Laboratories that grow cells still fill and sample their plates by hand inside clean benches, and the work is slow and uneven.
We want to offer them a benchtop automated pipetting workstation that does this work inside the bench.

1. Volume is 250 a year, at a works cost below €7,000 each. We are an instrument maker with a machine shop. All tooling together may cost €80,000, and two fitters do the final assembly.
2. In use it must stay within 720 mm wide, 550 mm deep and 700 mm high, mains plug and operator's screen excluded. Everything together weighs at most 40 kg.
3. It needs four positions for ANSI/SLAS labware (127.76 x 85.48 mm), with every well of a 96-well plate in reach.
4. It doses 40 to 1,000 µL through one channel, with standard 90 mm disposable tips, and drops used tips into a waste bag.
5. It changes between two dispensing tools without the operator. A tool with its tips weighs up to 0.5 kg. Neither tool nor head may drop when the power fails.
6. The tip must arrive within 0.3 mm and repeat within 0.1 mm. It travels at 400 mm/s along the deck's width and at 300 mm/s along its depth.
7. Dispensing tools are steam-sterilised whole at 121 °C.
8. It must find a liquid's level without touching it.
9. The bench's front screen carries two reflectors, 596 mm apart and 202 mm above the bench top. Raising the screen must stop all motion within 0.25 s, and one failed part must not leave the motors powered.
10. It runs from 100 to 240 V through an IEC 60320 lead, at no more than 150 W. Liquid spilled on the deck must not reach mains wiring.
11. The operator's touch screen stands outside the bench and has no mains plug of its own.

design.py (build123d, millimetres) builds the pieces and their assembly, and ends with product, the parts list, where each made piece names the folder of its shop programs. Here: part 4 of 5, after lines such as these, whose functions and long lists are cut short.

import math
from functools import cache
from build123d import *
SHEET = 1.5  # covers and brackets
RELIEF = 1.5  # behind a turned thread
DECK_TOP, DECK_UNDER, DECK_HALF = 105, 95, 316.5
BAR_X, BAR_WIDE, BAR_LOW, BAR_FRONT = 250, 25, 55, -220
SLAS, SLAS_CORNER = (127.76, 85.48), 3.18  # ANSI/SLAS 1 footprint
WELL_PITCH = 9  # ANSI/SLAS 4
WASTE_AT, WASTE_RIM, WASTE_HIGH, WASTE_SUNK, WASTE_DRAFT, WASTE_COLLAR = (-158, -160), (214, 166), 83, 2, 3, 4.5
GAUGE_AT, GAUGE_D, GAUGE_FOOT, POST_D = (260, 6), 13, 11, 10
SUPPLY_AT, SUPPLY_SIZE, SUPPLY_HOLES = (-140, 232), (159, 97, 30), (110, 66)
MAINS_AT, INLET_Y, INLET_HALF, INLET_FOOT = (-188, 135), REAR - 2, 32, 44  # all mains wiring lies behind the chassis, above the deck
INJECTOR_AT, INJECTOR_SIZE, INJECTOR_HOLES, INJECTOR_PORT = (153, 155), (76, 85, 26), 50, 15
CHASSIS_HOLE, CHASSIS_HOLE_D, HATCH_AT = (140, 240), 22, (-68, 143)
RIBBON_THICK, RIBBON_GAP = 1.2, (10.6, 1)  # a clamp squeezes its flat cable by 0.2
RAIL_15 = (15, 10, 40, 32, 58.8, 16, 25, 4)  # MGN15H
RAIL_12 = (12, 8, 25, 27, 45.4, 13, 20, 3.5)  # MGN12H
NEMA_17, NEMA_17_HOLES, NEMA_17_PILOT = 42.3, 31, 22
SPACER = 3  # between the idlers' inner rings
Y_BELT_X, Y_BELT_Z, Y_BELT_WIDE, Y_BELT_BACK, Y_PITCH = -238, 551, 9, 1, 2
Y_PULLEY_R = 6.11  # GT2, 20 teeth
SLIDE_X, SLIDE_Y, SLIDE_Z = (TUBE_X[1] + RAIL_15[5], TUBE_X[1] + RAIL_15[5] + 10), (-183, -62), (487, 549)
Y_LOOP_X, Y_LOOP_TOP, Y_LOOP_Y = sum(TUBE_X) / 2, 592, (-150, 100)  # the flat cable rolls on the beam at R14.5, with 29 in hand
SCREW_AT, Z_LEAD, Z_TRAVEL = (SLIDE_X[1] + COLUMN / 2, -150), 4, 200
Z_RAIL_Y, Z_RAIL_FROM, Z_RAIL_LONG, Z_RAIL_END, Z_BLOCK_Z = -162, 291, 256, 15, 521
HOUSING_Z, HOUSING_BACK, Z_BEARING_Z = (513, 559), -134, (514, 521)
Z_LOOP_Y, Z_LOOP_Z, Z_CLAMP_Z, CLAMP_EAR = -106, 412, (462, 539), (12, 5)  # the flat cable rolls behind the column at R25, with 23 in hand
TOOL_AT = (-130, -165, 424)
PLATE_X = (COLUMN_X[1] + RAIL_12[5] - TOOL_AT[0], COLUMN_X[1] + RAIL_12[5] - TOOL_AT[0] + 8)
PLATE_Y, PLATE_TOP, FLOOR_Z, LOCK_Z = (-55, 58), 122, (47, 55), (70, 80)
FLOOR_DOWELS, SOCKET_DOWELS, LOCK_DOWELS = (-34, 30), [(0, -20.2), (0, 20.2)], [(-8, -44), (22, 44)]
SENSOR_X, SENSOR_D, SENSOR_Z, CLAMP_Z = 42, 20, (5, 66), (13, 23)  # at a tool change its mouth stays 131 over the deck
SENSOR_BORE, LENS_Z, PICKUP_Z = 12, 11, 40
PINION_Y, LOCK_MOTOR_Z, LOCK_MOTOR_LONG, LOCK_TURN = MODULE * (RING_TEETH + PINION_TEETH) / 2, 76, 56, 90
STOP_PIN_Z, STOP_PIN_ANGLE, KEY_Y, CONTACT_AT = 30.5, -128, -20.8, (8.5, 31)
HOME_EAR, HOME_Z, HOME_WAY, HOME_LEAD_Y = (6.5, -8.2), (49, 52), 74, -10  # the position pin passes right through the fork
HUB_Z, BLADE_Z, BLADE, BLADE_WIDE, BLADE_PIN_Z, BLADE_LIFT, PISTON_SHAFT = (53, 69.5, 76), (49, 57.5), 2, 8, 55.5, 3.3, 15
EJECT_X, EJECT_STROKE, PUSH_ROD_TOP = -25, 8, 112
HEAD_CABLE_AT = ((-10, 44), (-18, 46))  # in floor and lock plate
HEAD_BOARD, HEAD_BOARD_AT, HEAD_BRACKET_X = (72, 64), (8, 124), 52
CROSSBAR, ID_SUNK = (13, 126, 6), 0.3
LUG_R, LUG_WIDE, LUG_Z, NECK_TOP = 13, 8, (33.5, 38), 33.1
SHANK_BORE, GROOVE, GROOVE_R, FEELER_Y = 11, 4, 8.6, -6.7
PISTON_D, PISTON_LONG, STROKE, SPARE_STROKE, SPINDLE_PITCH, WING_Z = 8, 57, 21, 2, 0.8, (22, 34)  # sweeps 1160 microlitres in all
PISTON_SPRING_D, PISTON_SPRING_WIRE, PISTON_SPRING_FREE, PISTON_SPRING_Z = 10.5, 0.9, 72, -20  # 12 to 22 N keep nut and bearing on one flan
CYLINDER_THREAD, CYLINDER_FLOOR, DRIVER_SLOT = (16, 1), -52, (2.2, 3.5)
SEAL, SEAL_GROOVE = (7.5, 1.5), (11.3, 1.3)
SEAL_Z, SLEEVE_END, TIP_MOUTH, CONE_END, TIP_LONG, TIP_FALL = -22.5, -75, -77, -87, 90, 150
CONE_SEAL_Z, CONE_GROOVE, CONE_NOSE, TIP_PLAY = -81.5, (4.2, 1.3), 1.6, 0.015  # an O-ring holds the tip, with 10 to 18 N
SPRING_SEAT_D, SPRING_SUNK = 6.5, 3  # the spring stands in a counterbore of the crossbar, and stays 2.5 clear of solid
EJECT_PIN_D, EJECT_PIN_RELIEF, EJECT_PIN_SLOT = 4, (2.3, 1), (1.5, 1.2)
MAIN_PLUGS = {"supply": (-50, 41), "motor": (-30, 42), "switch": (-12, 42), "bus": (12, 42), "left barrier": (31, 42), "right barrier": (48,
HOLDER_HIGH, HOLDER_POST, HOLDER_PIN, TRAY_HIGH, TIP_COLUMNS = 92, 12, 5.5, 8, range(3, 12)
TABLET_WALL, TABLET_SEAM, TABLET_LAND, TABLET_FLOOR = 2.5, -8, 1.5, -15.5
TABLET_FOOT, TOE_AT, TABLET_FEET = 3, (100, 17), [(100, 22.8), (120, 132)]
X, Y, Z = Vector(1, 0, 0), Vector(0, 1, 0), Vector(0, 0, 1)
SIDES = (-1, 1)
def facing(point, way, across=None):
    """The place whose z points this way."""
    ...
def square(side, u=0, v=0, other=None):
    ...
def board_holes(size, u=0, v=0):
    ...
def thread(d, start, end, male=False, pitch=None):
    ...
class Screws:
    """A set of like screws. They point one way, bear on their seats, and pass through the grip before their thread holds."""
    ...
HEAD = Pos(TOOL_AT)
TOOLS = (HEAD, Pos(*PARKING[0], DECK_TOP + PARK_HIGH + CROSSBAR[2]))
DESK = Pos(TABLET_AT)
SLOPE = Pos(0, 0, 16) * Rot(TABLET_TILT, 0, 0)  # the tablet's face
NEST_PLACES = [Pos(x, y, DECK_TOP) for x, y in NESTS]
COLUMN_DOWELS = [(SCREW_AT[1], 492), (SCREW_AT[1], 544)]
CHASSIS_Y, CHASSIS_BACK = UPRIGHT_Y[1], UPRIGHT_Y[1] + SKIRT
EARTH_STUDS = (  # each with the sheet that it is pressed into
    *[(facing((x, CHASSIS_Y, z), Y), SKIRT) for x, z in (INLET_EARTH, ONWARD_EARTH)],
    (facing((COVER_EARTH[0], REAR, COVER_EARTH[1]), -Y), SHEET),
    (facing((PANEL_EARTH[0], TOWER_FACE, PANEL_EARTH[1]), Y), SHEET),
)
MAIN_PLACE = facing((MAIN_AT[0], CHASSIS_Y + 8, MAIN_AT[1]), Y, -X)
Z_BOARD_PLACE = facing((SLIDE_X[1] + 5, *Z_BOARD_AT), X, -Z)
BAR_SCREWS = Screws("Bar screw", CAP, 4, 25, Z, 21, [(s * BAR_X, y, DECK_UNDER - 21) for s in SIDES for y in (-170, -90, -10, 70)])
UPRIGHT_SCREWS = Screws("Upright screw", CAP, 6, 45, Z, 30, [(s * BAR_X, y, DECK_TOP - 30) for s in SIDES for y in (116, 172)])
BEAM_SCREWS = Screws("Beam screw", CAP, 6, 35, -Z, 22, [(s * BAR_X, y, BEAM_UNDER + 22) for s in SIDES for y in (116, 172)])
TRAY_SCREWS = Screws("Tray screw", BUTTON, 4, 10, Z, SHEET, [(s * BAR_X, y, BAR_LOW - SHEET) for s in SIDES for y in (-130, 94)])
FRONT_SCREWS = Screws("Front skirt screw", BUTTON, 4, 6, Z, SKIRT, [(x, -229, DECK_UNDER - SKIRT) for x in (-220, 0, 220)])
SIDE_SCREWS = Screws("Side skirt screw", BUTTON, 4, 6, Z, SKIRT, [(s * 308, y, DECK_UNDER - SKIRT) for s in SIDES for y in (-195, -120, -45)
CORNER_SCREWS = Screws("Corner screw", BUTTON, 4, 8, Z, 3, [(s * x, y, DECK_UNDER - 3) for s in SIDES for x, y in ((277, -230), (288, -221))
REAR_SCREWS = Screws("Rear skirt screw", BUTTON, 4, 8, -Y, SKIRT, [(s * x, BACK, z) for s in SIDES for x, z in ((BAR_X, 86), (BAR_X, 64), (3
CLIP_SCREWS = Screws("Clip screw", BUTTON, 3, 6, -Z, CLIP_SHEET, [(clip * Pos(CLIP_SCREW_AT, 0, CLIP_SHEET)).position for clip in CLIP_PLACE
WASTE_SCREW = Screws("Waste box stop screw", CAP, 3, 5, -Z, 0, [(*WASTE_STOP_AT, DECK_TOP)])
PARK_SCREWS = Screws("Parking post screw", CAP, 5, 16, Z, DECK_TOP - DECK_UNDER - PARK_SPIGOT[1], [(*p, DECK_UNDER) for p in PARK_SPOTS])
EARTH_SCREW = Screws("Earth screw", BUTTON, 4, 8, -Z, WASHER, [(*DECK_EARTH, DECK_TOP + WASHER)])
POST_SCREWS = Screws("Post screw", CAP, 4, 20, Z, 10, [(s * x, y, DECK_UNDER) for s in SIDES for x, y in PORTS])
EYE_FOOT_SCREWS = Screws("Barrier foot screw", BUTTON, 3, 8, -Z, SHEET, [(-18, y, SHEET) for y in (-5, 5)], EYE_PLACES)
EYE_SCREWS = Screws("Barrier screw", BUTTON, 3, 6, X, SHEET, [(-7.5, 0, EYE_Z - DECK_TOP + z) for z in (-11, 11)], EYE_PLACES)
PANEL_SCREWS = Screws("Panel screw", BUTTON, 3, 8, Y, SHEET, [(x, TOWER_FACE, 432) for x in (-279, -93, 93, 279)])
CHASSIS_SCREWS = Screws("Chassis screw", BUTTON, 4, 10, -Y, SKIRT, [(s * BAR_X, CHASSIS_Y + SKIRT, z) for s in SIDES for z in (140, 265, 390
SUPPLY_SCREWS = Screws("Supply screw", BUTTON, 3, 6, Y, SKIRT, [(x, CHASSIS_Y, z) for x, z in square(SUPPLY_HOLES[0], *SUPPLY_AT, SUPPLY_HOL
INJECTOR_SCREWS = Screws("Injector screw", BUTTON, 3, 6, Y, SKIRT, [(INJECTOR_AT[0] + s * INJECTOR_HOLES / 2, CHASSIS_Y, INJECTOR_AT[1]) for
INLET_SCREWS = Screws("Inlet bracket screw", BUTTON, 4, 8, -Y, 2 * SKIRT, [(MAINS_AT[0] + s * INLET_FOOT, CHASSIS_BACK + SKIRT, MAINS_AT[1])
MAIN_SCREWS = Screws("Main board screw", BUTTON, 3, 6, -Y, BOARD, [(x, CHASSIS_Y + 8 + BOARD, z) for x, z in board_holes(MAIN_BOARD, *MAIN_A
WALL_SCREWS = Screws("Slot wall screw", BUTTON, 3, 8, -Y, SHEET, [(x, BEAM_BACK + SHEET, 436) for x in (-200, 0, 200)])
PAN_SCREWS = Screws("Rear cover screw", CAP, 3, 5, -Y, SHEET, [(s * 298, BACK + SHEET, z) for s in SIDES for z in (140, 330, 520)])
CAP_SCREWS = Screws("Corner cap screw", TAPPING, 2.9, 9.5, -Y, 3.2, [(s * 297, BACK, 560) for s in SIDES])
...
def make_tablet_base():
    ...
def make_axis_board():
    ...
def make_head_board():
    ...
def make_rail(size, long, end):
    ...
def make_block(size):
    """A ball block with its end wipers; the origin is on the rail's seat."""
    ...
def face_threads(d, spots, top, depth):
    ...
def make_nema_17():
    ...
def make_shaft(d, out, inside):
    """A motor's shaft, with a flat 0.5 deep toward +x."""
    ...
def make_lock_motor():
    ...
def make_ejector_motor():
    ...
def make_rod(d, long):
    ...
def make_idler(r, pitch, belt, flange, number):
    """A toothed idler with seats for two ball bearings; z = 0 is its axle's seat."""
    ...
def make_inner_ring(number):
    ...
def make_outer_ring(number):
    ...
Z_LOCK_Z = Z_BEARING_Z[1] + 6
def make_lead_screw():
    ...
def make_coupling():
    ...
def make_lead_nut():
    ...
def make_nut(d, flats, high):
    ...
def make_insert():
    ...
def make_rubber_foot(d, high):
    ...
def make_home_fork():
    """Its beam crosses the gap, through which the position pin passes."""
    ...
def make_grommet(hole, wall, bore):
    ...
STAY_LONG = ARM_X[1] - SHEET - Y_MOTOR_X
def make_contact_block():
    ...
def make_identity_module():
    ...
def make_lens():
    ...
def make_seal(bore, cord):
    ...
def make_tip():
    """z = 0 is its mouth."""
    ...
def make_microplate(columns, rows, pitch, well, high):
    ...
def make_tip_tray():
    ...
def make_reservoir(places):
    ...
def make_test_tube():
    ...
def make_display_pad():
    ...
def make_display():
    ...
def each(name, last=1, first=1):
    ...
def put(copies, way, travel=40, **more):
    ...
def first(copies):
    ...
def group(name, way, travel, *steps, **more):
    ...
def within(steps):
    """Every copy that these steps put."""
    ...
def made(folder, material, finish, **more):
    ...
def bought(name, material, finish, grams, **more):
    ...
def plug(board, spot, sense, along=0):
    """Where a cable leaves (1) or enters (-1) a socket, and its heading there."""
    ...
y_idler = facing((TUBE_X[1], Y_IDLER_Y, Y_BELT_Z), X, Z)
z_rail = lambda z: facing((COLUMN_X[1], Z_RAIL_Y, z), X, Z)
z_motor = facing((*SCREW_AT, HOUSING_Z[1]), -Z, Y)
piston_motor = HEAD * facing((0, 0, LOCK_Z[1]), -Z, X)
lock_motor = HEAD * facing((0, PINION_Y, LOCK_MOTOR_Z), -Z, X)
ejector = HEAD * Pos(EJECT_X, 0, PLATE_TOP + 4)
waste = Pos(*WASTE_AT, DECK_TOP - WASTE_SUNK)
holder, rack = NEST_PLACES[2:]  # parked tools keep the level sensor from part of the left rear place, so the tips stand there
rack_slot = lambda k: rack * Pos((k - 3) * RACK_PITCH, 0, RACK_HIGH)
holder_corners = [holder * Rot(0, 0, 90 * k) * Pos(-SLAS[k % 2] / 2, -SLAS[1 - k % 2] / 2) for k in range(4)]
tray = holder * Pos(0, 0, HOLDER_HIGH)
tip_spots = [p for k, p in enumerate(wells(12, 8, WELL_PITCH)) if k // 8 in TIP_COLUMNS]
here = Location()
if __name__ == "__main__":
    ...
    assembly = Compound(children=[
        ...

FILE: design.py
        y_idler * make_idler(Y_PULLEY_R, Y_PITCH, Y_BELT_WIDE, 7.5, 684),  # Y idler-1
        *[y_idler * Pos(0, 0, k * (SPACER + 4)) * make_y_idler_spacer() for k in range(3)],  # Y idler spacer
        *[y_idler * Pos(0, 0, SPACER + k * (SPACER + 4)) * make_inner_ring(684) for k in range(2)],  # Y idler bearing inner
        *[y_idler * Pos(0, 0, SPACER + k * (SPACER + 4)) * make_outer_ring(684) for k in range(2)],  # Y idler bearing outer
        here * make_y_carriage(),  # Y carriage-1
        here * make_y_anvil(),  # Y belt anvil-1
        here * make_y_clamp(),  # Y belt clamp-1
        here * make_loop_bracket(),  # Loop bracket-1
        *[facing((SLIDE_X[1] - 5, *spot), X) * make_rod(4, 10) for spot in COLUMN_DOWELS],  # Column dowel
        *[facing((SLIDE_X[1], *p), X) * tube(6, 3.2, 5) for p in Z_BOARD_HOLES],  # Short spacer
        Z_BOARD_PLACE * make_axis_board(),  # Axis board-2
        here * make_column(),  # Column-1
        here * make_column_foot(),  # Column foot-1
        z_rail(Z_RAIL_FROM) * make_rail(RAIL_12, Z_RAIL_LONG, Z_RAIL_END),  # Z rail-1
        z_rail(Z_BLOCK_Z) * make_block(RAIL_12),  # Z block-1
        here * make_z_housing(),  # Z housing-1
        z_motor * make_nema_17(),  # Z motor-1
        z_motor * make_shaft(5, 15, 30),  # Z motor shaft-1
        Pos(SCREW_AT) * make_coupling(),  # Z coupling-1
        Pos(SCREW_AT) * make_lead_screw(),  # Z lead screw-1
        Pos(SCREW_AT) * make_lead_nut(),  # Z lead nut-1
        *[Pos(*SCREW_AT, z) * make_inner_ring(686) for z in Z_BEARING_Z],  # Z bearing inner
        *[Pos(*SCREW_AT, z) * make_outer_ring(686) for z in Z_BEARING_Z],  # Z bearing outer
        Pos(*SCREW_AT, Z_BEARING_Z[1] - 2) * tube(8, 6, 2),  # Z bearing spacer-1
        Pos(*SCREW_AT, Z_LOCK_Z - 1) * tube(8, 6, 1),  # Z shim-1
        Pos(*SCREW_AT, Z_LOCK_Z) * make_nut(6, 10, 3),  # Z lock nut, thread lock-1
        here * make_nut_carrier(),  # Nut carrier-1
        HEAD * make_head_plate(),  # Head plate-1
        HEAD * make_head_floor(),  # Head floor-1
        HEAD * make_lock_plate(),  # Lock plate-1
        *[HEAD * facing((PLATE_X[1] - 5, y, sum(FLOOR_Z) / 2), X) * make_rod(3, 10) for y in FLOOR_DOWELS],  # Floor dowel
        *[HEAD * Pos(*spot, FLOOR_Z[0] - 5) * make_rod(3, 10) for spot in SOCKET_DOWELS],  # Socket dowel
        *[HEAD * Pos(*spot, FLOOR_Z[0] + 1.5) * make_rod(4, 30) for spot in LOCK_DOWELS],  # Lock plate dowel
        HEAD * Pos(*HEAD_CABLE_AT[0], FLOOR_Z[0]) * make_grommet(10, FLOOR_Z[1] - FLOOR_Z[0], 8),  # Floor grommet-1
        HEAD * Pos(*HEAD_CABLE_AT[1], LOCK_Z[0]) * make_grommet(10, LOCK_Z[1] - LOCK_Z[0], 8),  # Plate grommet-1
        *[HEAD * Pos(p) * tube(8, 3.2, LOCK_Z[0] - FLOOR_Z[1]) for p in PILLAR_SCREWS.mouths],  # Head pillar
        HEAD * make_tool_socket(),  # Tool socket-1
        HEAD * Pos(0, KEY_Y, -3.5) * make_rod(2.5, 8),  # Socket key pin-1
        HEAD * make_lock_ring(),  # Lock ring-1
        HEAD * facing(STOP_PIN_WAY * (LUG_R + 0.6) + Z * STOP_PIN_Z, STOP_PIN_WAY) * make_rod(3, 8),  # Ring stop pin-1
        lock_motor * make_lock_motor(),  # Lock motor-1
        lock_motor * Rot(0, 0, -90) * make_shaft(4, 18, 15),  # Lock motor shaft-1
        HEAD * Pos(0, PINION_Y) * Rot(0, 0, 90) * make_lock_pinion(),  # Lock pinion-1
        piston_motor * make_nema_17(),  # Piston motor-1
        piston_motor * make_shaft(5, PISTON_SHAFT, 30),  # Piston motor shaft-1
        HEAD * make_drive_hub(),  # Drive hub-1
        HEAD * make_drive_blade(),  # Drive blade-1
        HEAD * Pos(0, 0, BLADE_Z[1]) * make_blade_spring(),  # Blade spring-1
        HEAD * facing((-5, 0, BLADE_PIN_Z), X) * make_rod(2, 10),  # Blade pin-1
        HEAD * make_home_fork(),  # Piston home sensor-1
        *[HEAD * Pos(p.X, p.Y, HOME_Z[1]) * tube(4, 2.2, LOCK_Z[0] - HOME_Z[1]) for p in HOME_SCREWS.seats],  # Sensor spacer
        HEAD * make_ejector_shelf(),  # Ejector shelf-1
        ejector * make_ejector_motor(),  # Ejector motor-1
        ejector * Pos(0, 0, -20) * make_rod(3, 41),  # Ejector motor rod-1
        HEAD * Pos(EJECT_X, 0) * make_push_rod(),  # Push rod-1
        HEAD * Pos(EJECT_X, 0, PUSH_ROD_TOP) * Rot(0, 0, 30) * make_nut(3, 5.5, 2.4),  # Push rod lock nut-1
        HEAD * Pos(CONTACT_AT) * make_contact_block(),  # Contact block-1
        HEAD * Pos(SENSOR_X, 0) * make_sensor_tube(),  # Sensor tube-1
        HEAD * Pos(SENSOR_X, 0) * make_lens(),  # Sensor lens-1
        HEAD * Pos(SENSOR_X, 0, PICKUP_Z) * make_rod(15.94, 24),  # Confocal sensor-1
        HEAD * make_head_bracket(),  # Head bracket-1
        *[HEAD * facing((HEAD_BRACKET_X + SHEET, *spot), -X) * tube(4.2, 3, 6) for spot in board_holes(HEAD_BOARD, *HEAD_BOARD_AT)],  # Standoff
        HEAD_BOARD_PLACE * make_head_board(),  # Head board-1
        HEAD * make_head_cover(),  # Head cover-1
        *[tool * make_tool_crossbar() for tool in TOOLS],  # Tool crossbar
        *[tool * make_tool_shank() for tool in TOOLS],  # Tool shank
        *[tool * make_bearing_carrier() for tool in TOOLS],  # Bearing carrier
        *[tool * Pos(0, 0, LUG_Z[1]) * make_inner_ring(684) for tool in TOOLS],  # Spindle bearing inner
        *[tool * Pos(0, 0, LUG_Z[1]) * make_outer_ring(684) for tool in TOOLS],  # Spindle bearing outer
        *[tool * make_bearing_cap() for tool in TOOLS],  # Bearing cap
        *[tool * make_spindle() for tool in TOOLS],  # Spindle
        *[tool * make_tool_driver() for tool in TOOLS],  # Tool driver
        *[tool * make_wing_nut() for tool in TOOLS],  # Spindle nut
        *[tool * Pos(0, FEELER_Y, WING_Z[1] - 5) * make_rod(2, 22) for tool in TOOLS],  # Position pin
        *[tool * make_piston() for tool in TOOLS],  # Piston
        *[tool * Pos(0, 0, PISTON_SPRING_Z) * make_piston_spring() for tool in TOOLS],  # Piston spring
        *[tool * Pos(0, 0, SEAL_Z) * make_seal(*SEAL) for tool in TOOLS],  # Piston seal
        *[tool * Pos(0, 0, CONE_SEAL_Z) * make_seal(4, 1) for tool in TOOLS],  # Cone seal
        *[tool * make_tool_cylinder() for tool in TOOLS],  # Tool cylinder
        *[tool * make_ejector_sleeve() for tool in TOOLS],  # Ejector sleeve
        *[tool * Pos(EJECT_X, 0, -CROSSBAR[2]) * make_insert() for tool in TOOLS],  # Sleeve insert
        *[tool * Pos(EJECT_X, 0) * make_ejector_pin() for tool in TOOLS],  # Ejector pin
        *[tool * Pos(EJECT_X, 0, -SPRING_SUNK) * make_ejector_spring() for tool in TOOLS],  # Ejector spring
        *[tool * make_identity_module() for tool in TOOLS],  # Identity module
        HEAD * Pos(0, 0, TIP_MOUTH) * make_tip(),  # Fitted tip-1
        waste * make_waste_box(),  # Waste box-1
        waste * Pos(0, 0, WASTE_HIGH + WASTE_WIRE / 2) * make_bag_ring(),  # Bag ring-1
        NEST_PLACES[0] * make_microplate(6, 4, 19.3, 16, 20),  # Culture plate-1
        NEST_PLACES[1] * make_microplate(12, 8, WELL_PITCH, 7, 14.4),  # Microplate-1
        *[rack * Rot(0, 0, a) * Pos(0, -SLAS[1] / 2) * make_rack_front() for a in (0, 180)],  # Rack front
        *[rack * Rot(0, 0, a) * Pos(0, -SLAS[0] / 2) * make_rack_end() for a in (90, 270)],  # Rack end
        *[rack_slot(k) * make_tube_module() for k in range(3)],  # Tube module
        *[rack_slot(2) * Pos(*spot, 3) * make_test_tube() for spot in TUBE_SPOTS],  # Test tube
        *[rack_slot(k) * make_reservoir(1) for k in (3, 4)],  # Small reservoir
        rack_slot(5.5) * make_reservoir(2),  # Large reservoir-1
        *[corner * make_holder_post() for corner in holder_corners],  # Holder post
        *[corner * Pos(HOLDER_PIN, HOLDER_PIN, HOLDER_HIGH) * make_locating_pin() for corner in holder_corners],  # Locating pin
        *[corner * Pos(SLAS[0] / 2, 1.05) * make_holder_front() for corner in holder_corners[::2]],  # Holder front
        *[corner * Pos(SLAS[1] / 2, 1.05) * make_holder_end() for corner in holder_corners[1::2]],  # Holder end
        tray * make_tip_tray(),  # Tip tray-1
        *[tray * Pos(*spot, TRAY_HIGH + TIP_MOUTH - CONE_END) * make_tip() for spot in tip_spots],  # Tip
        DESK * SLOPE * make_tablet_base(),  # Tablet base-1
        DESK * SLOPE * make_tablet_bezel(),  # Tablet bezel-1
        DESK * SLOPE * facing(CORD_WALL, BENCH.y_dir) * make_grommet(CORD_HOLE_D, 3.2, 4.4),  # Cord bush-1
        DESK * SLOPE * make_display(),  # Tablet display-1
        *[DESK * SLOPE * Pos(0, v, -TABLET_WALL - DISPLAY[2]) * make_display_pad() for v in PAD_ROWS],  # Display pad
        *[DESK * Pos(s * x, y, TABLET_FOOT) * make_rubber_foot(10, TABLET_FOOT) for x, y in TABLET_FEET for s in SIDES],  # Tablet foot
        *BAR_SCREWS.copies(),  # Bar screw
        *UPRIGHT_SCREWS.copies(),  # Upright screw
        *BEAM_SCREWS.copies(),  # Beam screw
        *TRAY_SCREWS.copies(),  # Tray screw
        *FRONT_SCREWS.copies(),  # Front skirt screw
        *SIDE_SCREWS.copies(),  # Side skirt screw
        *CORNER_SCREWS.copies(),  # Corner screw
        *REAR_SCREWS.copies(),  # Rear skirt screw
        *CLIP_SCREWS.copies(),  # Clip screw
        *WASTE_SCREW.copies(),  # Waste box stop screw
        *PARK_SCREWS.copies(),  # Parking post screw
        *EARTH_SCREW.copies(),  # Earth screw
        *POST_SCREWS.copies(),  # Post screw
        *EYE_FOOT_SCREWS.copies(),  # Barrier foot screw
        *EYE_SCREWS.copies(),  # Barrier screw
        *PANEL_SCREWS.copies(),  # Panel screw
        *CHASSIS_SCREWS.copies(),  # Chassis screw
        *SUPPLY_SCREWS.copies(),  # Supply screw
        *INJECTOR_SCREWS.copies(),  # Injector screw
        *INLET_SCREWS.copies(),  # Inlet bracket screw
        *MAIN_SCREWS.copies(),  # Main board screw
        *WALL_SCREWS.copies(),  # Slot wall screw
        *PAN_SCREWS.copies(),  # Rear cover screw
        *CAP_SCREWS.copies(),  # Corner cap screw
        *TOP_SCREWS.copies(),  # Top bar screw
        *X_RAIL_SCREWS.copies(),  # X rail screw
        *X_BLOCK_SCREWS.copies(),  # X block screw
        *X_MOTOR_SCREWS.copies(),  # X motor screw
        *X_PULLEY_SCREW.copies(),  # X pulley screw, thread lock
        *TENSION_SCREWS.copies(),  # Tensioner screw
        *X_IDLER_SCREW.copies(),  # X idler screw, thread lock
        *X_ANVIL_SCREWS.copies(),  # X anvil screw
        *X_CLAMP_SCREWS.copies(),  # X clamp screw
        *X_SWITCH_SCREWS.copies(),  # X switch screw
        *STOP_SCREWS.copies(),  # End stop screw
        *BOX_SCREWS.copies(),  # Box floor screw
        *LID_SCREWS.copies(),  # Box lid screw
        *Y_BOARD_SCREWS.copies(),  # Y board screw
        *TUBE_SCREWS.copies(),  # Arm beam screw
        *Y_RAIL_SCREWS.copies(),  # Y rail screw
        *Y_BLOCK_SCREWS.copies(),  # Y block screw
        *Y_MOTOR_SCREWS.copies(),  # Y motor screw
        *Y_FOOT_SCREWS.copies(),  # Y bracket screw
        *Y_PULLEY_SCREW.copies(),  # Y pulley screw, thread lock
        *Y_IDLER_SCREW.copies(),  # Y idler screw, thread lock
        *Y_CLAMP_SCREWS.copies(),  # Y clamp screw
        *Y_SWITCH_SCREWS.copies(),  # Y switch screw
        *COVER_SCREWS.copies(),  # Arm cover screw
        *STAY_SCREW.copies(),  # Arm side screw
        *COLUMN_SCREWS.copies(),  # Column screw
        *Z_BOARD_SCREWS.copies(),  # Z board screw
        *CLAMP_SCREWS.copies(),  # Cable clamp screw
        *LOOP_SCREWS.copies(),  # Loop clamp screw
        *Z_RAIL_SCREWS.copies(),  # Z rail screw

        *Z_MOTOR_SCREWS.copies(),  # Z motor screw
        *HOUSING_SCREWS.copies(),  # Z housing screw
        *Z_FOOT_SCREWS.copies(),  # Column foot screw
        *NUT_SCREWS.copies(),  # Z nut screw
        *COUPLING_SCREWS.copies(),  # Coupling screw, thread lock
        *Z_SWITCH_SCREWS.copies(),  # Z switch screw
        *FLAG_SCREWS.copies(),  # Flag screw
        *Z_BLOCK_SCREWS.copies(),  # Z block screw
        *CARRIER_SCREWS.copies(),  # Nut carrier screw
        *FLOOR_SCREWS.copies(),  # Head floor screw
        *LOCK_SCREWS.copies(),  # Lock plate screw
        *PILLAR_SCREWS.copies(),  # Head pillar screw
        *SOCKET_SCREWS.copies(),  # Socket screw
        *SENSOR_SCREW.copies(),  # Sensor clamp screw
        *CONTACT_SCREW.copies(),  # Contact block screw
        *PISTON_SCREWS.copies(),  # Piston motor screw
        *GEAR_SCREWS.copies(),  # Lock motor screw
        *PINION_SCREW.copies(),  # Pinion screw, thread lock
        *HOME_SCREWS.copies(),  # Home sensor screw
        *HUB_SCREW.copies(),  # Drive hub screw, thread lock
        *SHELF_SCREWS.copies(),  # Ejector shelf screw
        *EJECT_SCREWS.copies(),  # Ejector screw
        *BRACKET_SCREWS.copies(),  # Head bracket screw
        *HEAD_BOARD_SCREWS.copies(),  # Head board screw
        *HOOD_SCREWS.copies(),  # Head cover screw
        *HOOD_BACK_SCREWS.copies(),  # Head cover rear screw
        *SHANK_SCREWS.copies(),  # Shank screw
        *CROWN_SCREWS.copies(),  # Bearing carrier screw
        *DRIVER_SCREW.copies(),  # Driver screw, thread lock
        *ID_SCREWS.copies(),  # Identity module screw
        *TABLET_SCREWS.copies(),  # Tablet screw
    ])

    ALU, SHEET_ALU, PROFILE, STEEL, SHEET_STEEL, BRONZE = "aluminium 6061-T6", "aluminium 5052-H32", "aluminium 6063-T6", "stainless steel 303", "stainless steel 304", "phosphor bronze"
    BLUE, WHITE, GREY, DARK, BRIGHT, BARE, ANODISED = "#17429a paint", "#ececea paint", "#b4b8ba paint", "#9a9ea6 paint", "stainless steel", "aluminium", "black anodised aluminium"
    all_screws = [s for s in list(globals().values()) if isinstance(s, Screws)]
    x_guide, y_guide, z_guide = "profile rail MGN15 x 442 with block MGN15H", "profile rail MGN15 x 330 with two blocks MGN15H", "profile rail MGN12 x 256 with block MGN12H"
    rear_guide = "profile rail MGN15 x 510 with two blocks MGN15H"
    x_drive, y_drive = "stepper motor NEMA 23 x 56, 1.0 N m, 2 A", "stepper motor NEMA 17 x 34, 0.3 N m, 1.2 A"
    z_drive, piston_drive = y_drive + ", short shaft", "stepper motor NEMA 17 x 34, 0.2 N m, 0.8 A, short shaft"
    lock_drive, eject_drive = "DC gear motor 20 mm, 24 V 0.3 A, 250:1, 0.4 N m, with Hall encoder and suppression capacitors", "captive linear stepper actuator 25 mm, 24 V 0.2 A, 50 N, 13 mm stroke"
    lead = "lead screw Tr10x4 with anti-backlash nut, ends machined"
    nema_threads = face_threads(3, square(NEMA_17_HOLES), 0, 4.8)
    block_threads = lambda size: face_threads(3, square(size[6]), size[5], size[7])

    pieces = {
        "Deck": made("deck", ALU, BLUE, threads=[thread(5, (*GAUGE_AT, DECK_TOP), (*GAUGE_AT, DECK_UNDER))]),
        "Base bar": made("base_bar", ALU, BARE),
        "Base tray": made("base_tray", SHEET_ALU, BARE),
        "Front skirt": made("front_skirt", SHEET_ALU, GREY),
        "Left skirt": made("left_skirt", SHEET_ALU, GREY),
        "Right skirt": made("right_skirt", SHEET_ALU, GREY),
        "Rear skirt": made("rear_skirt", SHEET_ALU, GREY),
        "Left corner": made("left_corner", "PA12", DARK),
        "Right corner": made("right_corner", "PA12", DARK),
        "Locating pin": made("locating_pin", STEEL, BRIGHT),
        "Labware clip": made("labware_clip", "stainless spring steel 301", BRIGHT, flexible=True),
        "Parking post": made("parking_post", STEEL, BRIGHT),
        "Rear parking post": made("rear_parking_post", STEEL, BRIGHT),
        "Measuring post": made("measuring_post", STEEL, BRIGHT, threads=[thread(5, (0, 0, -RELIEF), (0, 0, -8), True)]),
        "Upright": made("upright", ALU, BARE),
        "X beam": made("x_beam", ALU, BARE),
        "Front panel": made("front_panel", SHEET_ALU, BLUE),
        "Left post": made("left_post", PROFILE, WHITE),
        "Right post": made("right_post", PROFILE, WHITE),
        "Top bar": made("top_bar", PROFILE, WHITE),
        "Left corner cap": made("left_cap", "PA12", WHITE),
        "Right corner cap": made("right_cap", "PA12", WHITE),
        "Rear cover": made("rear_cover", SHEET_ALU, WHITE),
        "Slot wall": made("slot_wall", SHEET_ALU, WHITE),
        "Chassis": made("chassis", SHEET_ALU, BARE),
        "Inlet bracket": made("inlet_bracket", SHEET_ALU, BARE),
        "End stop": made("end_stop", ALU, BARE),
        "Barrier bracket": made("barrier_bracket", SHEET_ALU, BARE),
        "Tensioner": made("tensioner", ALU, BARE),
        "X idler spacer": made("x_idler_spacer", STEEL, BRIGHT),
        "Home flag": made("flag", SHEET_STEEL, BRIGHT),
        "X carriage": made("x_carriage", ALU, ANODISED),
        "X belt anvil": made("x_anvil", ALU, ANODISED),
        "X belt clamp": made("x_clamp", ALU, ANODISED),
        "Box floor": made("box_floor", SHEET_STEEL, BRIGHT),
        "Box lid": made("box_lid", SHEET_STEEL, BRIGHT),
        "Arm beam": made("arm_beam", PROFILE, ANODISED),
        "Arm cover": made("arm_cover", SHEET_ALU, WHITE),
        "Arm side": made("arm_side", SHEET_ALU, WHITE),
        "Y motor bracket": made("y_bracket", SHEET_ALU, BARE),
        "Y idler spacer": made("y_idler_spacer", STEEL, BRIGHT),
        "Y carriage": made("y_carriage", ALU, BARE),
        "Y belt anvil": made("y_anvil", ALU, BARE),
        "Y belt clamp": made("y_clamp", ALU, BARE),
        "Loop bracket": made("loop_bracket", SHEET_STEEL, BRIGHT),
        "Flat cable clamp": made("ribbon_clamp", ALU, BARE),
        "Column": made("column", PROFILE, WHITE),
        "Column foot": made("column_foot", "acetal (POM)", "white plastic"),
        "Z housing": made("z_housing", ALU, BARE),
        "Nut carrier": made("nut_carrier", ALU, BARE),
        "Head plate": made("head_plate", ALU, BARE),
        "Head floor": made("head_floor", ALU, BARE),
        "Lock plate": made("lock_plate", ALU, BARE),
        "Tool socket": made("tool_socket", STEEL, BRIGHT),
        "Lock ring": made("lock_ring", BRONZE, "bronze"),
        "Lock pinion": made("lock_pinion", STEEL, BRIGHT),
        "Drive hub": made("drive_hub", STEEL, BRIGHT),
        "Drive blade": made("drive_blade", SHEET_STEEL, BRIGHT),
        "Blade spring": made("blade_spring", SHEET_STEEL, BRIGHT),
        "Ejector shelf": made("ejector_shelf", ALU, BARE),
        "Push rod": made("push_rod", STEEL, BRIGHT),
        "Sensor tube": made("sensor_tube", ALU, BARE),
        "Head bracket": made("head_bracket", SHEET_ALU, BARE),
        "Head cover": made("head_cover", SHEET_ALU, BLUE),
        "Tool crossbar": made("tool_crossbar", STEEL, BRIGHT, threads=[thread(CYLINDER_THREAD[0], (0, 0, 0), (0, 0, -CROSSBAR[2]), pitch=CYLINDER_THREAD[1])]),
        "Tool shank": made("tool_shank", STEEL, BRIGHT),
        "Bearing carrier": made("bearing_carrier", STEEL, BRIGHT),
        "Bearing cap": made("bearing_cap", SHEET_STEEL, BRIGHT),
        "Spindle": made("spindle", STEEL, BRIGHT, threads=[thread(5, (0, 0, SPINDLE_Z[0]), (0, 0, SPINDLE_Z[1]), True)]),
        "Tool driver": made("tool_driver", STEEL, BRIGHT),
        "Spindle nut": made("wing_nut", BRONZE, "bronze", threads=[thread(5, (0, 0, WING_Z[0] + 6), (0, 0, WING_Z[1]))]),
        "Piston": made("piston", STEEL, BRIGHT),
        "Piston spring": made("piston_spring", SHEET_STEEL, BRIGHT),
        "Tool cylinder": made("tool_cylinder", "PPSU", "#2c3038 plastic", threads=[thread(CYLINDER_THREAD[0], (0, 0, -0.3), (0, 0, RELIEF - CROSSBAR[2]), True, CYLINDER_THREAD[1])]),
        "Ejector sleeve": made("ejector_sleeve", "PA12", "#e8e8e4 plastic"),
        "Ejector pin": made("ejector_pin", STEEL, BRIGHT, threads=[thread(3, (0, 0, -CROSSBAR[2] - EJECT_PIN_RELIEF[1]), (0, 0, -CROSSBAR[2] - 5), True)]),
        "Ejector spring": made("ejector_spring", SHEET_STEEL, BRIGHT),
        "Waste box": made("waste_box", "PP", "clear"),
        "Bag ring": made("bag_ring", SHEET_STEEL, BRIGHT),
        "Rack front": made("rack_front", SHEET_STEEL, BRIGHT),
        "Rack end": made("rack_end", SHEET_STEEL, BRIGHT),
        "Tube module": made("tube_module", ALU, "grey anodised aluminium"),
        "Holder post": made("holder_post", PROFILE, BARE),
        "Holder front": made("holder_front", SHEET_ALU, WHITE),
        "Holder end": made("holder_end", SHEET_ALU, WHITE),
        "Tablet base": made("tablet_base", "ABS", "#ececea plastic"),
        "Tablet bezel": made("tablet_bezel", "ABS", "#ececea plastic"),
        "Main board": made("main_board", "FR4", "green"),
        "Axis board": made("axis_board", "FR4", "blue"),
        "Head board": made("head_board", "FR4", "green"),
        "Levelling foot": bought("levelling foot 28 mm, M8 x 53, rubber sole", "steel", "black rubber", 40, threads=[thread(8, (0, 0, 18), (0, 0, BAR_LOW + 16), True)]),
        "Foot nut": {"bought": "ISO4035 M8"},
        "Skirt nut": {"bought": "CLINCH M4"},
        "Chassis nut": {"bought": "CLINCH M4"},
        "Cable clamp nut": {"bought": "CLINCH M3"},
        "Box nut": {"bought": "CLINCH M3"},  # nuts and standoffs in box floor and loop bracket are of the hardened kind, for stainless sheet
        "Standoff": {"bought": "STANDOFF M3x6"},
        "Main standoff": {"bought": "STANDOFF M3x8"},
        "Earth stud": {"bought": "STUD M4x16"},
        "Panel earth stud": {"bought": "STUD M4x16", "finish": BLUE},
        "Push rod lock nut": {"bought": "ISO4032 M3"},
        "Earth nut": {"bought": "ISO10511 M4"},
        "Z lock nut, thread lock": {"bought": "ISO4035 M6"},
        "Upright dowel": {"bought": "ISO2338 5x16"},
        "Arm dowel": {"bought": "ISO2338 5x12"},
        "Column dowel": {"bought": "ISO2338 4x10"},
        "Floor dowel": {"bought": "ISO2338 3x10"},
        "Socket dowel": {"bought": "ISO2338 3x10"},
        "Lock plate dowel": {"bought": "ISO2338 4x30"},
        "Socket key pin": {"bought": "ISO2338 2.5x8"},
        "Ring stop pin": {"bought": "ISO2338 3x8"},
        "Position pin": {"bought": "ISO2338 2x22", "material": STEEL, "finish": BRIGHT},
        "Sleeve insert": {"bought": "INSERT M3x4"},
        "Piston seal": {"bought": "ORING 7.5x1.5", "material": "rubber EPDM"},  # fitted with silicone grease, which bears the autoclave
        "Cone seal": {"bought": "ORING 4x1", "material": "rubber EPDM"},
        "Tablet foot": {"bought": "FOOT 10x3"},
        "Corner bumper": {"bought": "FOOT 6x2"},
        **{f"{name} bearing {ring}": {"bought": f"BEARING {number}"} for name, number in (("X idler", 685), ("Y idler", 684), ("Z", 686)) for ring in ("inner", "outer")},
        **{f"Spindle bearing {ring}": {"bought": "BEARING 684", "material": "stainless steel 420", "finish": BRIGHT} for ring in ("inner", "outer")},  # with a grease that bears the autoclave
        "Z bearing spacer": bought("spacer ring 6 x 8 x 2", "steel", "steel", 0.35),
        "Blade pin": bought("slotted spring pin ISO 8752 2 x 10", "stainless steel", BRIGHT, 0.2),
        "Earth washer": bought("serrated lock washer DIN 6798 A4.3", "stainless steel", BRIGHT, 0.2),
        "Cord bush": bought("split strain relief bush 4.4 x 16 x 3.2", "rubber", "white plastic", 1.5),
        "Z shim": bought("shim ring 6 x 8 x 1", "steel", "steel", 0.2),
        "Long spacer": bought("spacer sleeve 3.2 x 6 x 12", "aluminium", BARE, 0.7),
        "Short spacer": bought("spacer sleeve 3.2 x 6 x 5", "aluminium", BARE, 0.3),
        "Sensor spacer": bought("spacer sleeve 2.2 x 4 x 18", "aluminium", BARE, 0.4),
        "Head pillar": bought("spacer sleeve 3.2 x 8 x 15", "aluminium", BARE, 1.7),
        "Arm stay": bought("hexagon spacer M3 x 43.5, male and female", "brass", "nickel", 9, threads=[thread(3, (0, 0, 0), (0, 0, -5), True), thread(3, (0, 0, STAY_LONG), (0, 0, STAY_LONG - 7))]),
        "Buffer": bought("polyurethane buffer 10 x 8, 95 Shore A, with M3 stud", "TPU", "black rubber", 1.2, threads=[thread(3, (0, 0, 0), (0, 0, -5), True)]),
        "Panel seal": bought("rubber U channel 3.5 x 4 for 1.5 mm sheet, 570 long", "rubber EPDM", "black rubber", 7),
        "Chassis grommet": bought("grommet 18 x 22 x 2", "rubber", "black rubber", 1.5),
        "Floor grommet": bought("grommet 8 x 10 x 8", "rubber", "black rubber", 0.6),
        "Plate grommet": bought("grommet 8 x 10 x 10", "rubber", "black rubber", 0.7),
        "Arm grommet": bought("slit grommet 8 x 12 x 1.5", "rubber", "black rubber", 0.6),
        "Lid grommet": bought("slit grommet 7 x 10 x 1", "rubber", "black rubber", 0.4),
        "Mains inlet": bought("IEC C14 inlet 250 V 4 A with filter, fuses and rocker switch, snap-in", "PA6", "black plastic", 70),
        "Power supply": bought("enclosed power supply 100-240 V to 24 V 150 W", "aluminium", BARE, 480, threads=face_threads(3, square(SUPPLY_HOLES[0], other=SUPPLY_HOLES[1]), 0, 5)),
        "PoE injector": bought("IEEE 802.3af PoE injector, 24 V DC in, 48 V 15 W out", "aluminium", "black paint", 160, threads=face_threads(3, [(s * INJECTOR_HOLES / 2, 0) for s in SIDES], 0, 5)),
        "Light barrier": bought("retro-reflective light barrier sensor 24 V 30 mA, with test input", "ABS", "black plastic", 20, threads=[thread(3, p, p + X * 6) for p in EYE_SCREWS.mouths]),
        "Home switch": bought("optical fork home switch 5 V", "PC", "black plastic", 2),
        "X rail": bought(x_guide, "steel", "#55585c paint", 465),
        "X block": bought(x_guide, "steel", "steel", 92, threads=block_threads(RAIL_15)),
        "Rear X rail": bought(rear_guide, "steel", "steel", 537),
        "Rear X block": bought(rear_guide, "steel", "steel", 92, threads=block_threads(RAIL_15)),
        "Y rail": bought(y_guide, "steel", "#55585c paint", 352),
        "Y block": bought(y_guide, "steel", "steel", 92, threads=block_threads(RAIL_15)),
        "Z rail": bought(z_guide, "steel", "#55585c paint", 166),
        "Z block": bought(z_guide, "steel", "steel", 54, threads=block_threads(RAIL_12)),
        "X motor": bought(x_drive, "steel", "black paint", 682),
        "X motor shaft": bought(x_drive, "steel", "steel", 18),
        "Y motor": bought(y_drive, "steel", "black paint", 217, threads=nema_threads),
        "Y motor shaft": bought(y_drive, "steel", "steel", 8),
        "Z motor": bought(z_drive, "steel", "black paint", 217, threads=nema_threads),
        "Z motor shaft": bought(z_drive, "steel", "steel", 7),
        "Piston motor": bought(piston_drive, "steel", "black paint", 207, threads=nema_threads),
        "Piston motor shaft": bought(piston_drive, "steel", "steel", 8),
        "Lock motor": bought(lock_drive, "steel", "steel", 48, threads=face_threads(2.5, [(s * 7.5, 0) for s in SIDES], 0, 5)),
        "Lock motor shaft": bought(lock_drive, "steel", "steel", 4),
        "Ejector motor": bought(eject_drive, "steel", "steel", 48),
        "Ejector motor rod": bought(eject_drive, "steel", "steel", 3, threads=[thread(3, (0, 0, 0), (0, 0, 9.5), True)]),
        "X pulley": bought("toothed pulley GT3, 3 mm pitch, 20 teeth, bore 6.35", "aluminium", BARE, 14, threads=[thread(3, (8, 0, -12), (2.7, 0, -12))]),
        "Y pulley": bought("toothed pulley GT2, 2 mm pitch, 20 teeth, bore 5", "aluminium", BARE, 6, threads=[thread(3, (6.5, 0, -9.5), (2, 0, -9.5))]),
        "X idler": bought("toothed idler pulley GT3, 3 mm pitch, 20 teeth, bore 11", "aluminium", BARE, 8),
        "Y idler": bought("toothed idler pulley GT2, 2 mm pitch, 20 teeth, bore 9", "aluminium", BARE, 2),
        "X belt": bought("toothed belt GT3, 3 mm pitch, 15 wide, 1227 long", "rubber", "black rubber", 52),
        "Y belt": bought("toothed belt GT2, 2 mm pitch, 9 wide, 772 long", "rubber", "black rubber", 10),
        "Z coupling": bought("beam coupling 16 x 20, bores 5, with set screws", "aluminium", BARE, 9, threads=[thread(3, (0, 8, p.Z), (0, 2, p.Z)) for p in COUPLING_SCREWS.seats]),
        "Z lead screw": bought(lead, "steel", "steel", 125, threads=[thread(6, (0, 0, Z_LOCK_Z - 0.5), (0, 0, Z_LOCK_Z + 4.5), True)]),
        "Z lead nut": bought(lead, "acetal (POM)", "black plastic", 4),
        "Piston home sensor": bought("miniature optical fork home switch 5 V, 3 mm gap", "PC", "black plastic", 0.5),
        "Contact block": bought("block of two gold-plated spring contacts", "PBT-GF30", "black plastic", 7, threads=[thread(3, (0, 0, FLOOR_Z[0]), (0, 0, FLOOR_Z[0] - 7))]),
        "Identity module": bought("1-wire identity chip with two gold pads", "PBT-GF30", "gold", 1),
        "Sensor lens": bought("plano-convex lens 18 mm", "glass", "clear", 2.1),
        "Confocal sensor": bought("infrared laser pickup 5 V, with beam splitter, pinhole and photodiode", "aluminium", "black paint", 10),
        "Fitted tip": bought("pipette tip 1000 uL", "PP", "#e86a9a plastic", 0.7),
        "Tip": bought("pipette tip 1000 uL", "PP", "#e6e6ec plastic", 0.7),
        "Tip tray": bought("tray for 96 pipette tips", "PP", "#1b569c plastic", 25),
        "Culture plate": bought("24-well plate, ANSI/SLAS", "PS", "#f0d4de plastic", 65, inside="#d81b4c plastic"),
        "Microplate": bought("96-well plate, ANSI/SLAS", "PS", "#f0d4de plastic", 50, inside="#dc2f78 plastic"),
        "Test tube": bought("snap-cap tube 1.5 mL", "PP", "#8fd0c4 plastic", 1),
        "Small reservoir": bought("reagent reservoir 30 mL", "PP", "#d5d7e0 plastic", 12),
        "Large reservoir": bought("reagent reservoir 100 mL", "PP", "#d5d7e0 plastic", 18),
        "Tablet display": bought("10.1 inch capacitive touch panel computer, power over Ethernet IEEE 802.3af, 10 W", "glass", "#b9c4da plastic", 520),
        "Display pad": bought("self-adhesive foam strip 6 x 1.5", "foam", "black rubber", 0.3),
        **{s.name: {"bought": s.bought} for s in all_screws},
        **{s.name: {"bought": s.bought, "finish": BRIGHT} for s in (PANEL_SCREWS, HOOD_SCREWS, SENSOR_SCREW)},
        **{s.name: {"bought": s.bought, "material": SHEET_STEEL, "finish": BRIGHT} for s in (SHANK_SCREWS, CROWN_SCREWS, DRIVER_SCREW, ID_SCREWS)},  # A2, for the tools are autoclaved whole
    }

    def idler_steps(axis, way, screw):
        bearing = lambda k: [f"{axis} idler bearing inner-{k}", f"{axis} idler bearing outer-{k}"]
        return [
            put(f"{axis} idler spacer-1", way, 10),
            *group(f"{axis} idler", way, 30, first(f"{axis} idler-1"), put(bearing(1), -way, 15), put(f"{axis} idler spacer-2", way, 20), put(bearing(2), way, 20)),
            put(f"{axis} idler spacer-3", way, 15), screw.step(),
        ]

    def rail_steps(screws, free, covered, blocks, shift):
        """The last screws go in with the blocks pushed along the rail."""
        return [screws.step(only=free), screws.step(only=covered, aside={block: list(shift) for block in blocks})]

    def tool_steps(k):
        n = lambda name: f"{name}-{k + 1}"
        return [
            first(n("Tool shank")),
            *group(f"piston drive {k + 1}", Z, 70,
                   first(n("Spindle nut")), put(n("Piston"), -Z, 10), put(n("Position pin"), Z, 10), put(n("Spindle"), Z, 32),
                   *group(f"spindle bearing {k + 1}", Z, 20, first(n("Bearing carrier")), put([n("Spindle bearing inner"), n("Spindle bearing outer")], Z, 10)),
                   put(n("Bearing cap"), Z, 15), put(n("Tool driver"), Z, 12), DRIVER_SCREW.step(k)),
            CROWN_SCREWS.step(k), put(n("Tool crossbar"), -Z, 30), SHANK_SCREWS.step(k), put(n("Identity module"), X, 10), ID_SCREWS.step(k),
            put(n("Piston spring"), -Z, 60), *group(f"cylinder {k + 1}", -Z, 35, first(n("Tool cylinder")), put(n("Piston seal"), Z, 25), put(n("Cone seal"), -Z, 8)),
            *group(f"sleeve {k + 1}", -Z, 90, first(n("Ejector sleeve")), put(n("Sleeve insert"), Z, 6)), put(n("Ejector spring"), Z, 10), put(n("Ejector pin"), Z, 30),
        ]

    def earth_steps(k, stud):
        way = Plane(EARTH_STUDS[k][0]).z_dir
        return [put(stud, -way, 20), put(f"Earth washer-{k + 1}", way, 18), put(f"Earth nut-{k + 1}", way, 18)]

    def cable_steps(k):
        return [put(f"Flat cable clamp-{k + 1}", Plane(CLAMP_PLACES[k]).z_dir, 10), CLAMP_SCREWS.step(k) if k < 5 else LOOP_SCREWS.step()]

    def stop_steps(k):
        return [put(f"End stop-{k + 1}", Plane(STOP_SCREWS.frames[k]).z_dir, 10), STOP_SCREWS.step(k)]

    base_steps = [
        first("Deck-1"), put(each("Locating pin", 20), Z, 12), put(each("Labware clip", 4), Z, 10), CLIP_SCREWS.step(), WASTE_SCREW.step(),
        put(each("Parking post", 2) + each("Rear parking post", 2) + ["Measuring post-1"], Z, 12), PARK_SCREWS.step(), put("Earth washer-5", Z, 5), EARTH_SCREW.step(), put("Panel seal-1", Z, 10), put(each("Upright dowel", 2), Z, 12),
        put(each("Base bar", 2), -Z), BAR_SCREWS.step(), put(each("Upright", 2), Z), UPRIGHT_SCREWS.step(), put(each("Upright dowel", 4, 3), Z, 12),
        put("X beam-1", Z), BEAM_SCREWS.step(),
        *group("X drive", -Z, 60, first(["X motor-1", "X motor shaft-1"]), put("X pulley-1", Z, 30), X_PULLEY_SCREW.step()), X_MOTOR_SCREWS.step(travel=70),
        put("Tensioner-1", Z), TENSION_SCREWS.step(), *idler_steps("X", Z, X_IDLER_SCREW), {"put": ["X belt-1"], "in_place": "wound"},  # both belts are endless, and are slipped over their wheels
        put(["X rail-1", "X block-1"], Z), *rail_steps(X_RAIL_SCREWS, slice(2, 11), slice(2), ["X block-1"], X * 100),
        put(["Rear X rail-1", *each("Rear X block", 2)], Z), *rail_steps(X_RAIL_SCREWS, slice(15, 24), slice(11, 15), each("Rear X block", 2), X * 160), *stop_steps(0), *stop_steps(1),
        put(each("Long spacer", 2), Z, 10), put("Home switch-1", Z, 15), X_SWITCH_SCREWS.step(),
        *[step for k in range(2) for step in (*group(f"barrier {k + 1}", Z, 20, first(f"Barrier bracket-{k + 1}"), put(f"Light barrier-{k + 1}", X * SIDES[k], 10), EYE_SCREWS.step(k)), EYE_FOOT_SCREWS.step(k))],
        {"group": "front panel", "steps": [first("Front panel-1"), *earth_steps(3, "Panel earth stud-1")]}, {"put": ["@front panel"], "path": [list(Z * 6), list(Y * -16)]}, PANEL_SCREWS.step(),
        *group("electrics", Y, 60, first("Chassis-1"), put(each("Main standoff", 4) + each("Chassis nut", 2), -Y, 12), *earth_steps(0, "Earth stud-1"), *earth_steps(1, "Earth stud-2"), put("Chassis grommet-1", Y, 10),
               put("Power supply-1", Y), SUPPLY_SCREWS.step(), put("PoE injector-1", Y), INJECTOR_SCREWS.step(), put("Main board-1", Y), MAIN_SCREWS.step(),
               put("Inlet bracket-1", Y), INLET_SCREWS.step(), put("Mains inlet-1", Y, 45)), CHASSIS_SCREWS.step(),
    ]
    arm_steps = [
        *group("X carriage", Z, 40, first("X carriage-1"), put(each("Arm dowel", 2), Z, 12), put("X belt anvil-1", -Z, 10), X_ANVIL_SCREWS.step(), put("Home flag-1", -X, 10), FLAG_SCREWS.step(0),
               put("Buffer-1", -X, 10), put("Buffer-2", X, 10)),
        X_BLOCK_SCREWS.step(), put("X belt clamp-1", Z, 35), X_CLAMP_SCREWS.step(),
        put("Arm beam-1", Z, 20), TUBE_SCREWS.step(), put(["Y rail-1", "Y block-1", "Y block-2"], X, 20),
        *rail_steps(Y_RAIL_SCREWS, slice(3, 8), slice(3), each("Y block", 2), Y * 130), *stop_steps(2),
        put("Home switch-2", X, 15), Y_SWITCH_SCREWS.step(), *idler_steps("Y", X, Y_IDLER_SCREW),
        *group("Y drive", Z, 110, first("Y motor bracket-1"), put(["Y motor-1", "Y motor shaft-1"], X, 30), Y_MOTOR_SCREWS.step(), put("Y pulley-1", -X, 25), Y_PULLEY_SCREW.step()),
        Y_FOOT_SCREWS.step(), *stop_steps(3), put("Arm stay-1", X, 10), *cable_steps(4),
    ]
    slide_steps = [
        *group("Y carriage", X, 30, first("Y carriage-1"), put(each("Column dowel", 2), X, 10), put("Home flag-2", -X, 10), FLAG_SCREWS.step(1), put("Buffer-3", -Y, 10), put("Buffer-4", Y, 10)), Y_BLOCK_SCREWS.step(),
        put(each("Short spacer", 4), X, 10), put("Axis board-2", X, 10), Z_BOARD_SCREWS.step(), *cable_steps(2),
    ]
    column_steps = [
        first("Column-1"), put(["Z rail-1", "Z block-1"], X, 20), *rail_steps(Z_RAIL_SCREWS, slice(8), slice(8, 10), ["Z block-1"], Z * -80),
        *group("Z drive", Y, 50,
               first("Z housing-1"), put(["Z bearing inner-1", "Z bearing outer-1"], -Z, 10), put("Z bearing spacer-1", Z, 45), put(["Z bearing inner-2", "Z bearing outer-2"], Z, 45),
               put("Home switch-3", Y, 15), Z_SWITCH_SCREWS.step(),
               *group("Z screw", -Z, 40, first(["Z lead screw-1", "Z lead nut-1"]),
                      *group("nut carrier", -Z, 220, first("Nut carrier-1"), put("Home flag-3", Z, 10), FLAG_SCREWS.step(2)), NUT_SCREWS.step()),
               put("Z shim-1", Z, 40), put("Z lock nut, thread lock-1", Z, 40), put("Z coupling-1", Z, 30), put(["Z motor-1", "Z motor shaft-1"], Z, 20), Z_MOTOR_SCREWS.step(), COUPLING_SCREWS.step(travel=20)),
        HOUSING_SCREWS.step(), put("Column foot-1", -Z, 15), Z_FOOT_SCREWS.step(),
    ]
    socket_steps = [
        *group("socket", X, 40,
               first("Tool socket-1"), put("Socket key pin-1", -Z, 10), put(each("Socket dowel", 2), Z, 10),
               *group("head floor", Z, 10, first("Head floor-1"), put(each("Floor dowel", 2), -X, 10), put(each("Lock plate dowel", 2), Z, 10), put("Floor grommet-1", Z, 12)), SOCKET_SCREWS.step(), put("Contact block-1", -Z, 50), CONTACT_SCREW.step(),
               *group("tool 1", -Z, 60, *tool_steps(0)),
               put("Lock ring-1", Z, 45, turn={"at": list(TOOL_AT), "axis": list(Z), "angle": LOCK_TURN}), put("Ring stop pin-1", STOP_PIN_WAY, 14),
               *group("optical sensor", Z, 70, first("Sensor tube-1"), put("Sensor lens-1", -Z, 10), put("Confocal sensor-1", Z, 30)), SENSOR_SCREW.step()),
        FLOOR_SCREWS.step(),
    ]
    head_steps = [
        *group("head plate", X, 20, first("Head plate-1"), *cable_steps(3), *socket_steps), Z_BLOCK_SCREWS.step(),
        {"put": CARRIER_SCREWS.of(0), "path": [list(X * 14), list(Z * 60)]}, put(each("Head pillar", 2), Z, 10),
        *group("head drives", Z, 60,
               first("Lock plate-1"), put("Plate grommet-1", Z, 14), put(["Piston motor-1", "Piston motor shaft-1"], Z, 30), PISTON_SCREWS.step(),
               put("Drive hub-1", -Z, 15), HUB_SCREW.step(), put("Blade spring-1", -Z, 15), put("Drive blade-1", -Z, 10), put("Blade pin-1", X, 12),
               put(each("Sensor spacer", 2), -Z, 10), put("Piston home sensor-1", -Z, 10), HOME_SCREWS.step(),
               put(["Lock motor-1", "Lock motor shaft-1"], Z, 25), GEAR_SCREWS.step(), put("Lock pinion-1", -Z, 15), PINION_SCREW.step()),
        LOCK_SCREWS.step(), PILLAR_SCREWS.step(), put("Ejector shelf-1", Z, 10), SHELF_SCREWS.step(),
        *group("ejector", Z, 115, first(["Ejector motor-1", "Ejector motor rod-1"]), put("Push rod lock nut-1", -Z, 12), put("Push rod-1", -Z, 10)), EJECT_SCREWS.step(),
        *group("head electrics", X, 20, first("Head bracket-1"), put(each("Standoff", 8, 5), X, 10), put("Head board-1", -X, 10), HEAD_BOARD_SCREWS.step()), BRACKET_SCREWS.step(),
    ]
    clamp_steps = [put("Y belt anvil-1", X, 25), put("Y belt clamp-1", Z, 10), *group("loop bracket", Z, 10, first("Loop bracket-1"), put(each("Cable clamp nut", 6, 5), Z, 5), *cable_steps(5)), Y_CLAMP_SCREWS.step()]
    box_steps = [
        put(each("Long spacer", 5, 3), Z, 10),
        *group("box", X, 20, first("Box floor-1"), put(each("Box nut", 2), -Y, 5), put(each("Cable clamp nut", 4, 3), -Z, 5), put(each("Standoff", 4), -Z, 10), put("Axis board-1", Z, 10), Y_BOARD_SCREWS.step()), BOX_SCREWS.step(),
        put("Box lid-1", Z, 30), LID_SCREWS.step(), put("Lid grommet-1", Z, 10), *cable_steps(1),
    ]
    cover_steps = [  # comes off forward and up, with the tower closed and the leads plugged in
        {"group": "arm cover", "steps": [first("Arm cover-1"), put("Arm side-1", -Z, 20)]}, {"put": ["@arm cover"], "path": [list(Y * -100), list(Z * 120)]},
        COVER_SCREWS.step(), STAY_SCREW.step(), put("Arm grommet-1", X, 10),
    ]
    hood_steps = [put("Head cover-1", X, 110), HOOD_SCREWS.step(), HOOD_BACK_SCREWS.step()]

    shell_steps = [
        *group("slot wall", Y, 20, first("Slot wall-1"), put(each("Cable clamp nut", 2), -Z, 5)), WALL_SCREWS.step(), *cable_steps(0),
        put("Left post-1", -X, 40), put("Right post-1", X, 40), POST_SCREWS.step(),
        *group("top", Z, 30, first("Top bar-1"), put("Left corner cap-1", -X, 20), put("Right corner cap-1", X, 20), TOP_SCREWS.step()), CAP_SCREWS.step(),
        *group("rear cover", Y, 60, first("Rear cover-1"), *earth_steps(2, "Earth stud-3")), PAN_SCREWS.step(),
        put("Front skirt-1", -Z, 20), FRONT_SCREWS.step(), put(["Left corner-1", "Right corner-1"], -Z, 20), CORNER_SCREWS.step(), put("Corner bumper-1", -X, 5),
        *group("left skirt", -X, 30, first("Left skirt-1"), put("Skirt nut-1", -Y, 5)), *group("right skirt", X, 30, first("Right skirt-1"), put("Skirt nut-2", -Y, 5)), SIDE_SCREWS.step(),
        put("Rear skirt-1", Y, 15), REAR_SCREWS.step(), put("Base tray-1", -Z, 40), TRAY_SCREWS.step(),
        *[step for k in range(1, 5) for step in group(f"foot {k}", -Z, 25, first(f"Levelling foot-{k}"), put(f"Foot nut-{k}", Z, 25))],
    ]
    labware_steps = [
        put("Waste box-1", Z, 10), put("Bag ring-1", Z, 10), put(["Culture plate-1", "Microplate-1"], Z, 25),
        *group("rack", Z, 25, first("Rack front-1"), put(each("Rack end", 2), Y, 10), put("Rack front-2", Y, 10)),
        put(each("Tube module", 3), Z, 15), put(each("Test tube", 3), Z, 45), put(each("Small reservoir", 2) + ["Large reservoir-1"], Z, 80),
        *group("tip holder", Z, 25, first("Holder post-1"), put("Holder front-1", X, 10), put("Holder post-2", X, 10), put(each("Holder end", 2), Y, 10),
               put(each("Holder post", 4, 3), Y, 10), put("Holder front-2", Z, 95), put(each("Locating pin", 24, 21), Z, 10)),
        put("Tip tray-1", Z, 20), put(each("Tip", len(tip_spots)), Z, 85),
    ]
    face = (SLOPE * Pos(Z)).position - SLOPE.position
    tablet_steps = group("tablet", Z, 20, first("Tablet bezel-1"), put("Tablet display-1", -face, 15), put(each("Display pad", len(PAD_ROWS)), -face, 10),
                         *group("tablet base", -face, 15, first("Tablet base-1"), put("Cord bush-1", Y, 10)), TABLET_SCREWS.step(), put(each("Tablet foot", 4), -Z, 5))
    order = [
        *base_steps, *arm_steps, *slide_steps, *group("column", X, 60, *column_steps, *head_steps), COLUMN_SCREWS.step(), {"put": ["Y belt-1"], "in_place": "wound"},
        *clamp_steps, *box_steps, *shell_steps, *cover_steps, *hood_steps,
        put("Fitted tip-1", -Z, 15), *group("tool 2", Z, 20, *tool_steps(1)),
        *labware_steps, *tablet_steps,
    ]

    movers = {
        "x pulley": ["X motor shaft-1", "X pulley-1", *X_PULLEY_SCREW.names],
        "x idler": ["X idler-1", *each("X idler bearing outer", 2)],
        "y pulley": ["Y motor shaft-1", "Y pulley-1", *Y_PULLEY_SCREW.names],
        "y idler": ["Y idler-1", *each("Y idler bearing outer", 2)],
        "z screw": ["Z motor shaft-1", "Z coupling-1", "Z lead screw-1", *each("Z bearing inner", 2), "Z bearing spacer-1", "Z shim-1", "Z lock nut, thread lock-1", *COUPLING_SCREWS.names],
        "lock ring": ["Lock ring-1", "Ring stop pin-1"],
        "lock pinion": ["Lock motor shaft-1", "Lock pinion-1", *PINION_SCREW.names],
        "blade": ["Piston motor shaft-1", "Drive hub-1", "Drive blade-1", "Blade spring-1", "Blade pin-1", *HUB_SCREW.names],
        "spindle": ["Spindle-1", "Tool driver-1", "Spindle bearing inner-1", *DRIVER_SCREW.of(0)],
        "piston": ["Spindle nut-1", "Piston-1", "Position pin-1"],
        "push rod": ["Ejector motor rod-1", "Push rod-1", "Push rod lock nut-1"],
        "sleeve": ["Ejector sleeve-1", "Sleeve insert-1", "Ejector pin-1"],
        "tip": ["Fitted tip-1"],
    }
    bodies, taken = {}, {c for copies in movers.values() for c in copies}
    for name, copies in (
        ("head", ["Z block-1", "Z lead nut-1", "Nut carrier-1", "Home flag-3", *FLAG_SCREWS.of(2), *NUT_SCREWS.names, *within(head_steps + hood_steps)]),
        ("column", [*each("Y block", 2), *COLUMN_SCREWS.names, *within(slide_steps + column_steps + clamp_steps)]),
        ("arm", ["X block-1", *each("Rear X block", 2), "Y belt-1", *within(arm_steps + box_steps + cover_steps)]),
    ):
        bodies[name] = [c for c in copies if c not in taken]
        taken.update(copies)

    def joint(name, kind, on, moves, at, axis, travel=None, **more):
        return {"name": name, "type": kind, "on": on, "moves": moves, "at": list(at), "axis": list(axis), **({"range": list(travel)} if travel else {}), **more}

    # Rails: mains 100-240 V, 150 W, from the fused and switched inlet to the supply. 24 V 6.3 A from the supply to the main board,
    # and from there down the eight-lead flat bus to both axis boards and the head board: the motor rail (24 V 2.5 A, behind the stop relay and a 3 A fuse),
    # the logic rail (24 V 0.1 A, behind a 0.3 A fuse), RS-485 and the run line. Each board makes its own 5 V from the logic rail.
    # 48 V 0.3 A from the PoE injector, which takes 24 V 0.6 A from the main board and powers the tablet once it has detected it.
    # Main board: X motor 2 A (TMC2226), X home switch, both light barriers, and Ethernet, through the injector, to the tablet.
    # Axis board 1: Y motor 1.2 A (TMC2226), Y home switch. Axis board 2: Z motor 1.2 A (TMC2226), Z home switch.
    # Head board: piston motor 0.8 A and ejector 0.2 A (TMC2226, which reports the stall that homes the ejector), lock motor 0.3 A (DRV8871) with its encoder,
    # piston home sensor, confocal sensor, tool contacts. A tool counts as locked only if the ring stalls within 15 degrees of its locked place.
    # Stop, first channel: both barriers in series put 5 V on the run line, the bus's outer lead, beside ground; a broken beam, a broken lead or a short to its neighbour lets it fall.
    # The controllers ramp all axes down at once (X: 41 ms, 8 mm); 0.11 s later a timer on each board disables the stepper drivers, brakes the lock motor and turns the laser off, in hardware.
    # Second channel: both barriers, through switches of their own, hold a relay in the motor rail; it opens after 0.2 s. The axes home again before the run goes on.
    # Test: the main controller reads each barrier and the motor rail. Before each run it darkens one barrier at a time: all four boards must report the run line low,
    # and the rail must fall. In the run it repeats this for the line, with pulses of 5 ms. After a failed test it leaves both barriers dark.
    # Earth: the inlet's lead has a stud of its own on the chassis; from a second stud leads go to supply, rear cover, front panel and deck.
    BLACK, PALE, COPPER, EARTH = "black rubber", "#d8d8d4 plastic", "copper", "#b8c820 plastic"
    terminal = lambda x: (x, 205, SUPPLY_AT[1] - SUPPLY_SIZE[1] / 2)
    from_inlet = lambda k: ((MAINS_AT[0] + 9 * k, 203, MAINS_AT[1] + 13.75), Z)
    in_clamp = lambda k, along=0, lane=0: (CLAMP_PLACES[k] * Pos(along, lane, RIBBON_GAP[1] / 2)).position
    y_loop, y_loop_r = Y_LOOP_Y[0] - Y_LOOP_Y[1], (in_clamp(5).Z - in_clamp(4).Z) / 2
    z_loop, z_loop_r = Z_LOOP_Z - Z_CLAMP_Z[0], (in_clamp(3).X - in_clamp(2).X) / 2

    def lug(k, angle, sense):
        """Where a lead leaves (1) or meets (-1) an earth stud; the angle is from +x toward +z."""
        (place, t), way = EARTH_STUDS[k], X.rotate(Axis.Y, -angle)
        return place.position + Plane(place).z_dir * (t + 1.3) + way * 4, way * sense

    def to_main(k, name):
        """Through the chassis at the k-th of four places, and into a socket of the main board."""
        x, z = CHASSIS_HOLE[0] + 5 * math.cos(k * math.pi / 2), CHASSIS_HOLE[1] + 5 * math.sin(k * math.pi / 2)
        end, way = plug(MAIN_PLACE, MAIN_PLUGS[name], -1)
        return [((x, CHASSIS_Y - 6, z), Y), ((x, CHASSIS_Y + 8, z), Y), (((x + end.X) / 2, 229, (z + end.Z) / 2), (end.X - x, 0, end.Z - z)), (end, way)]
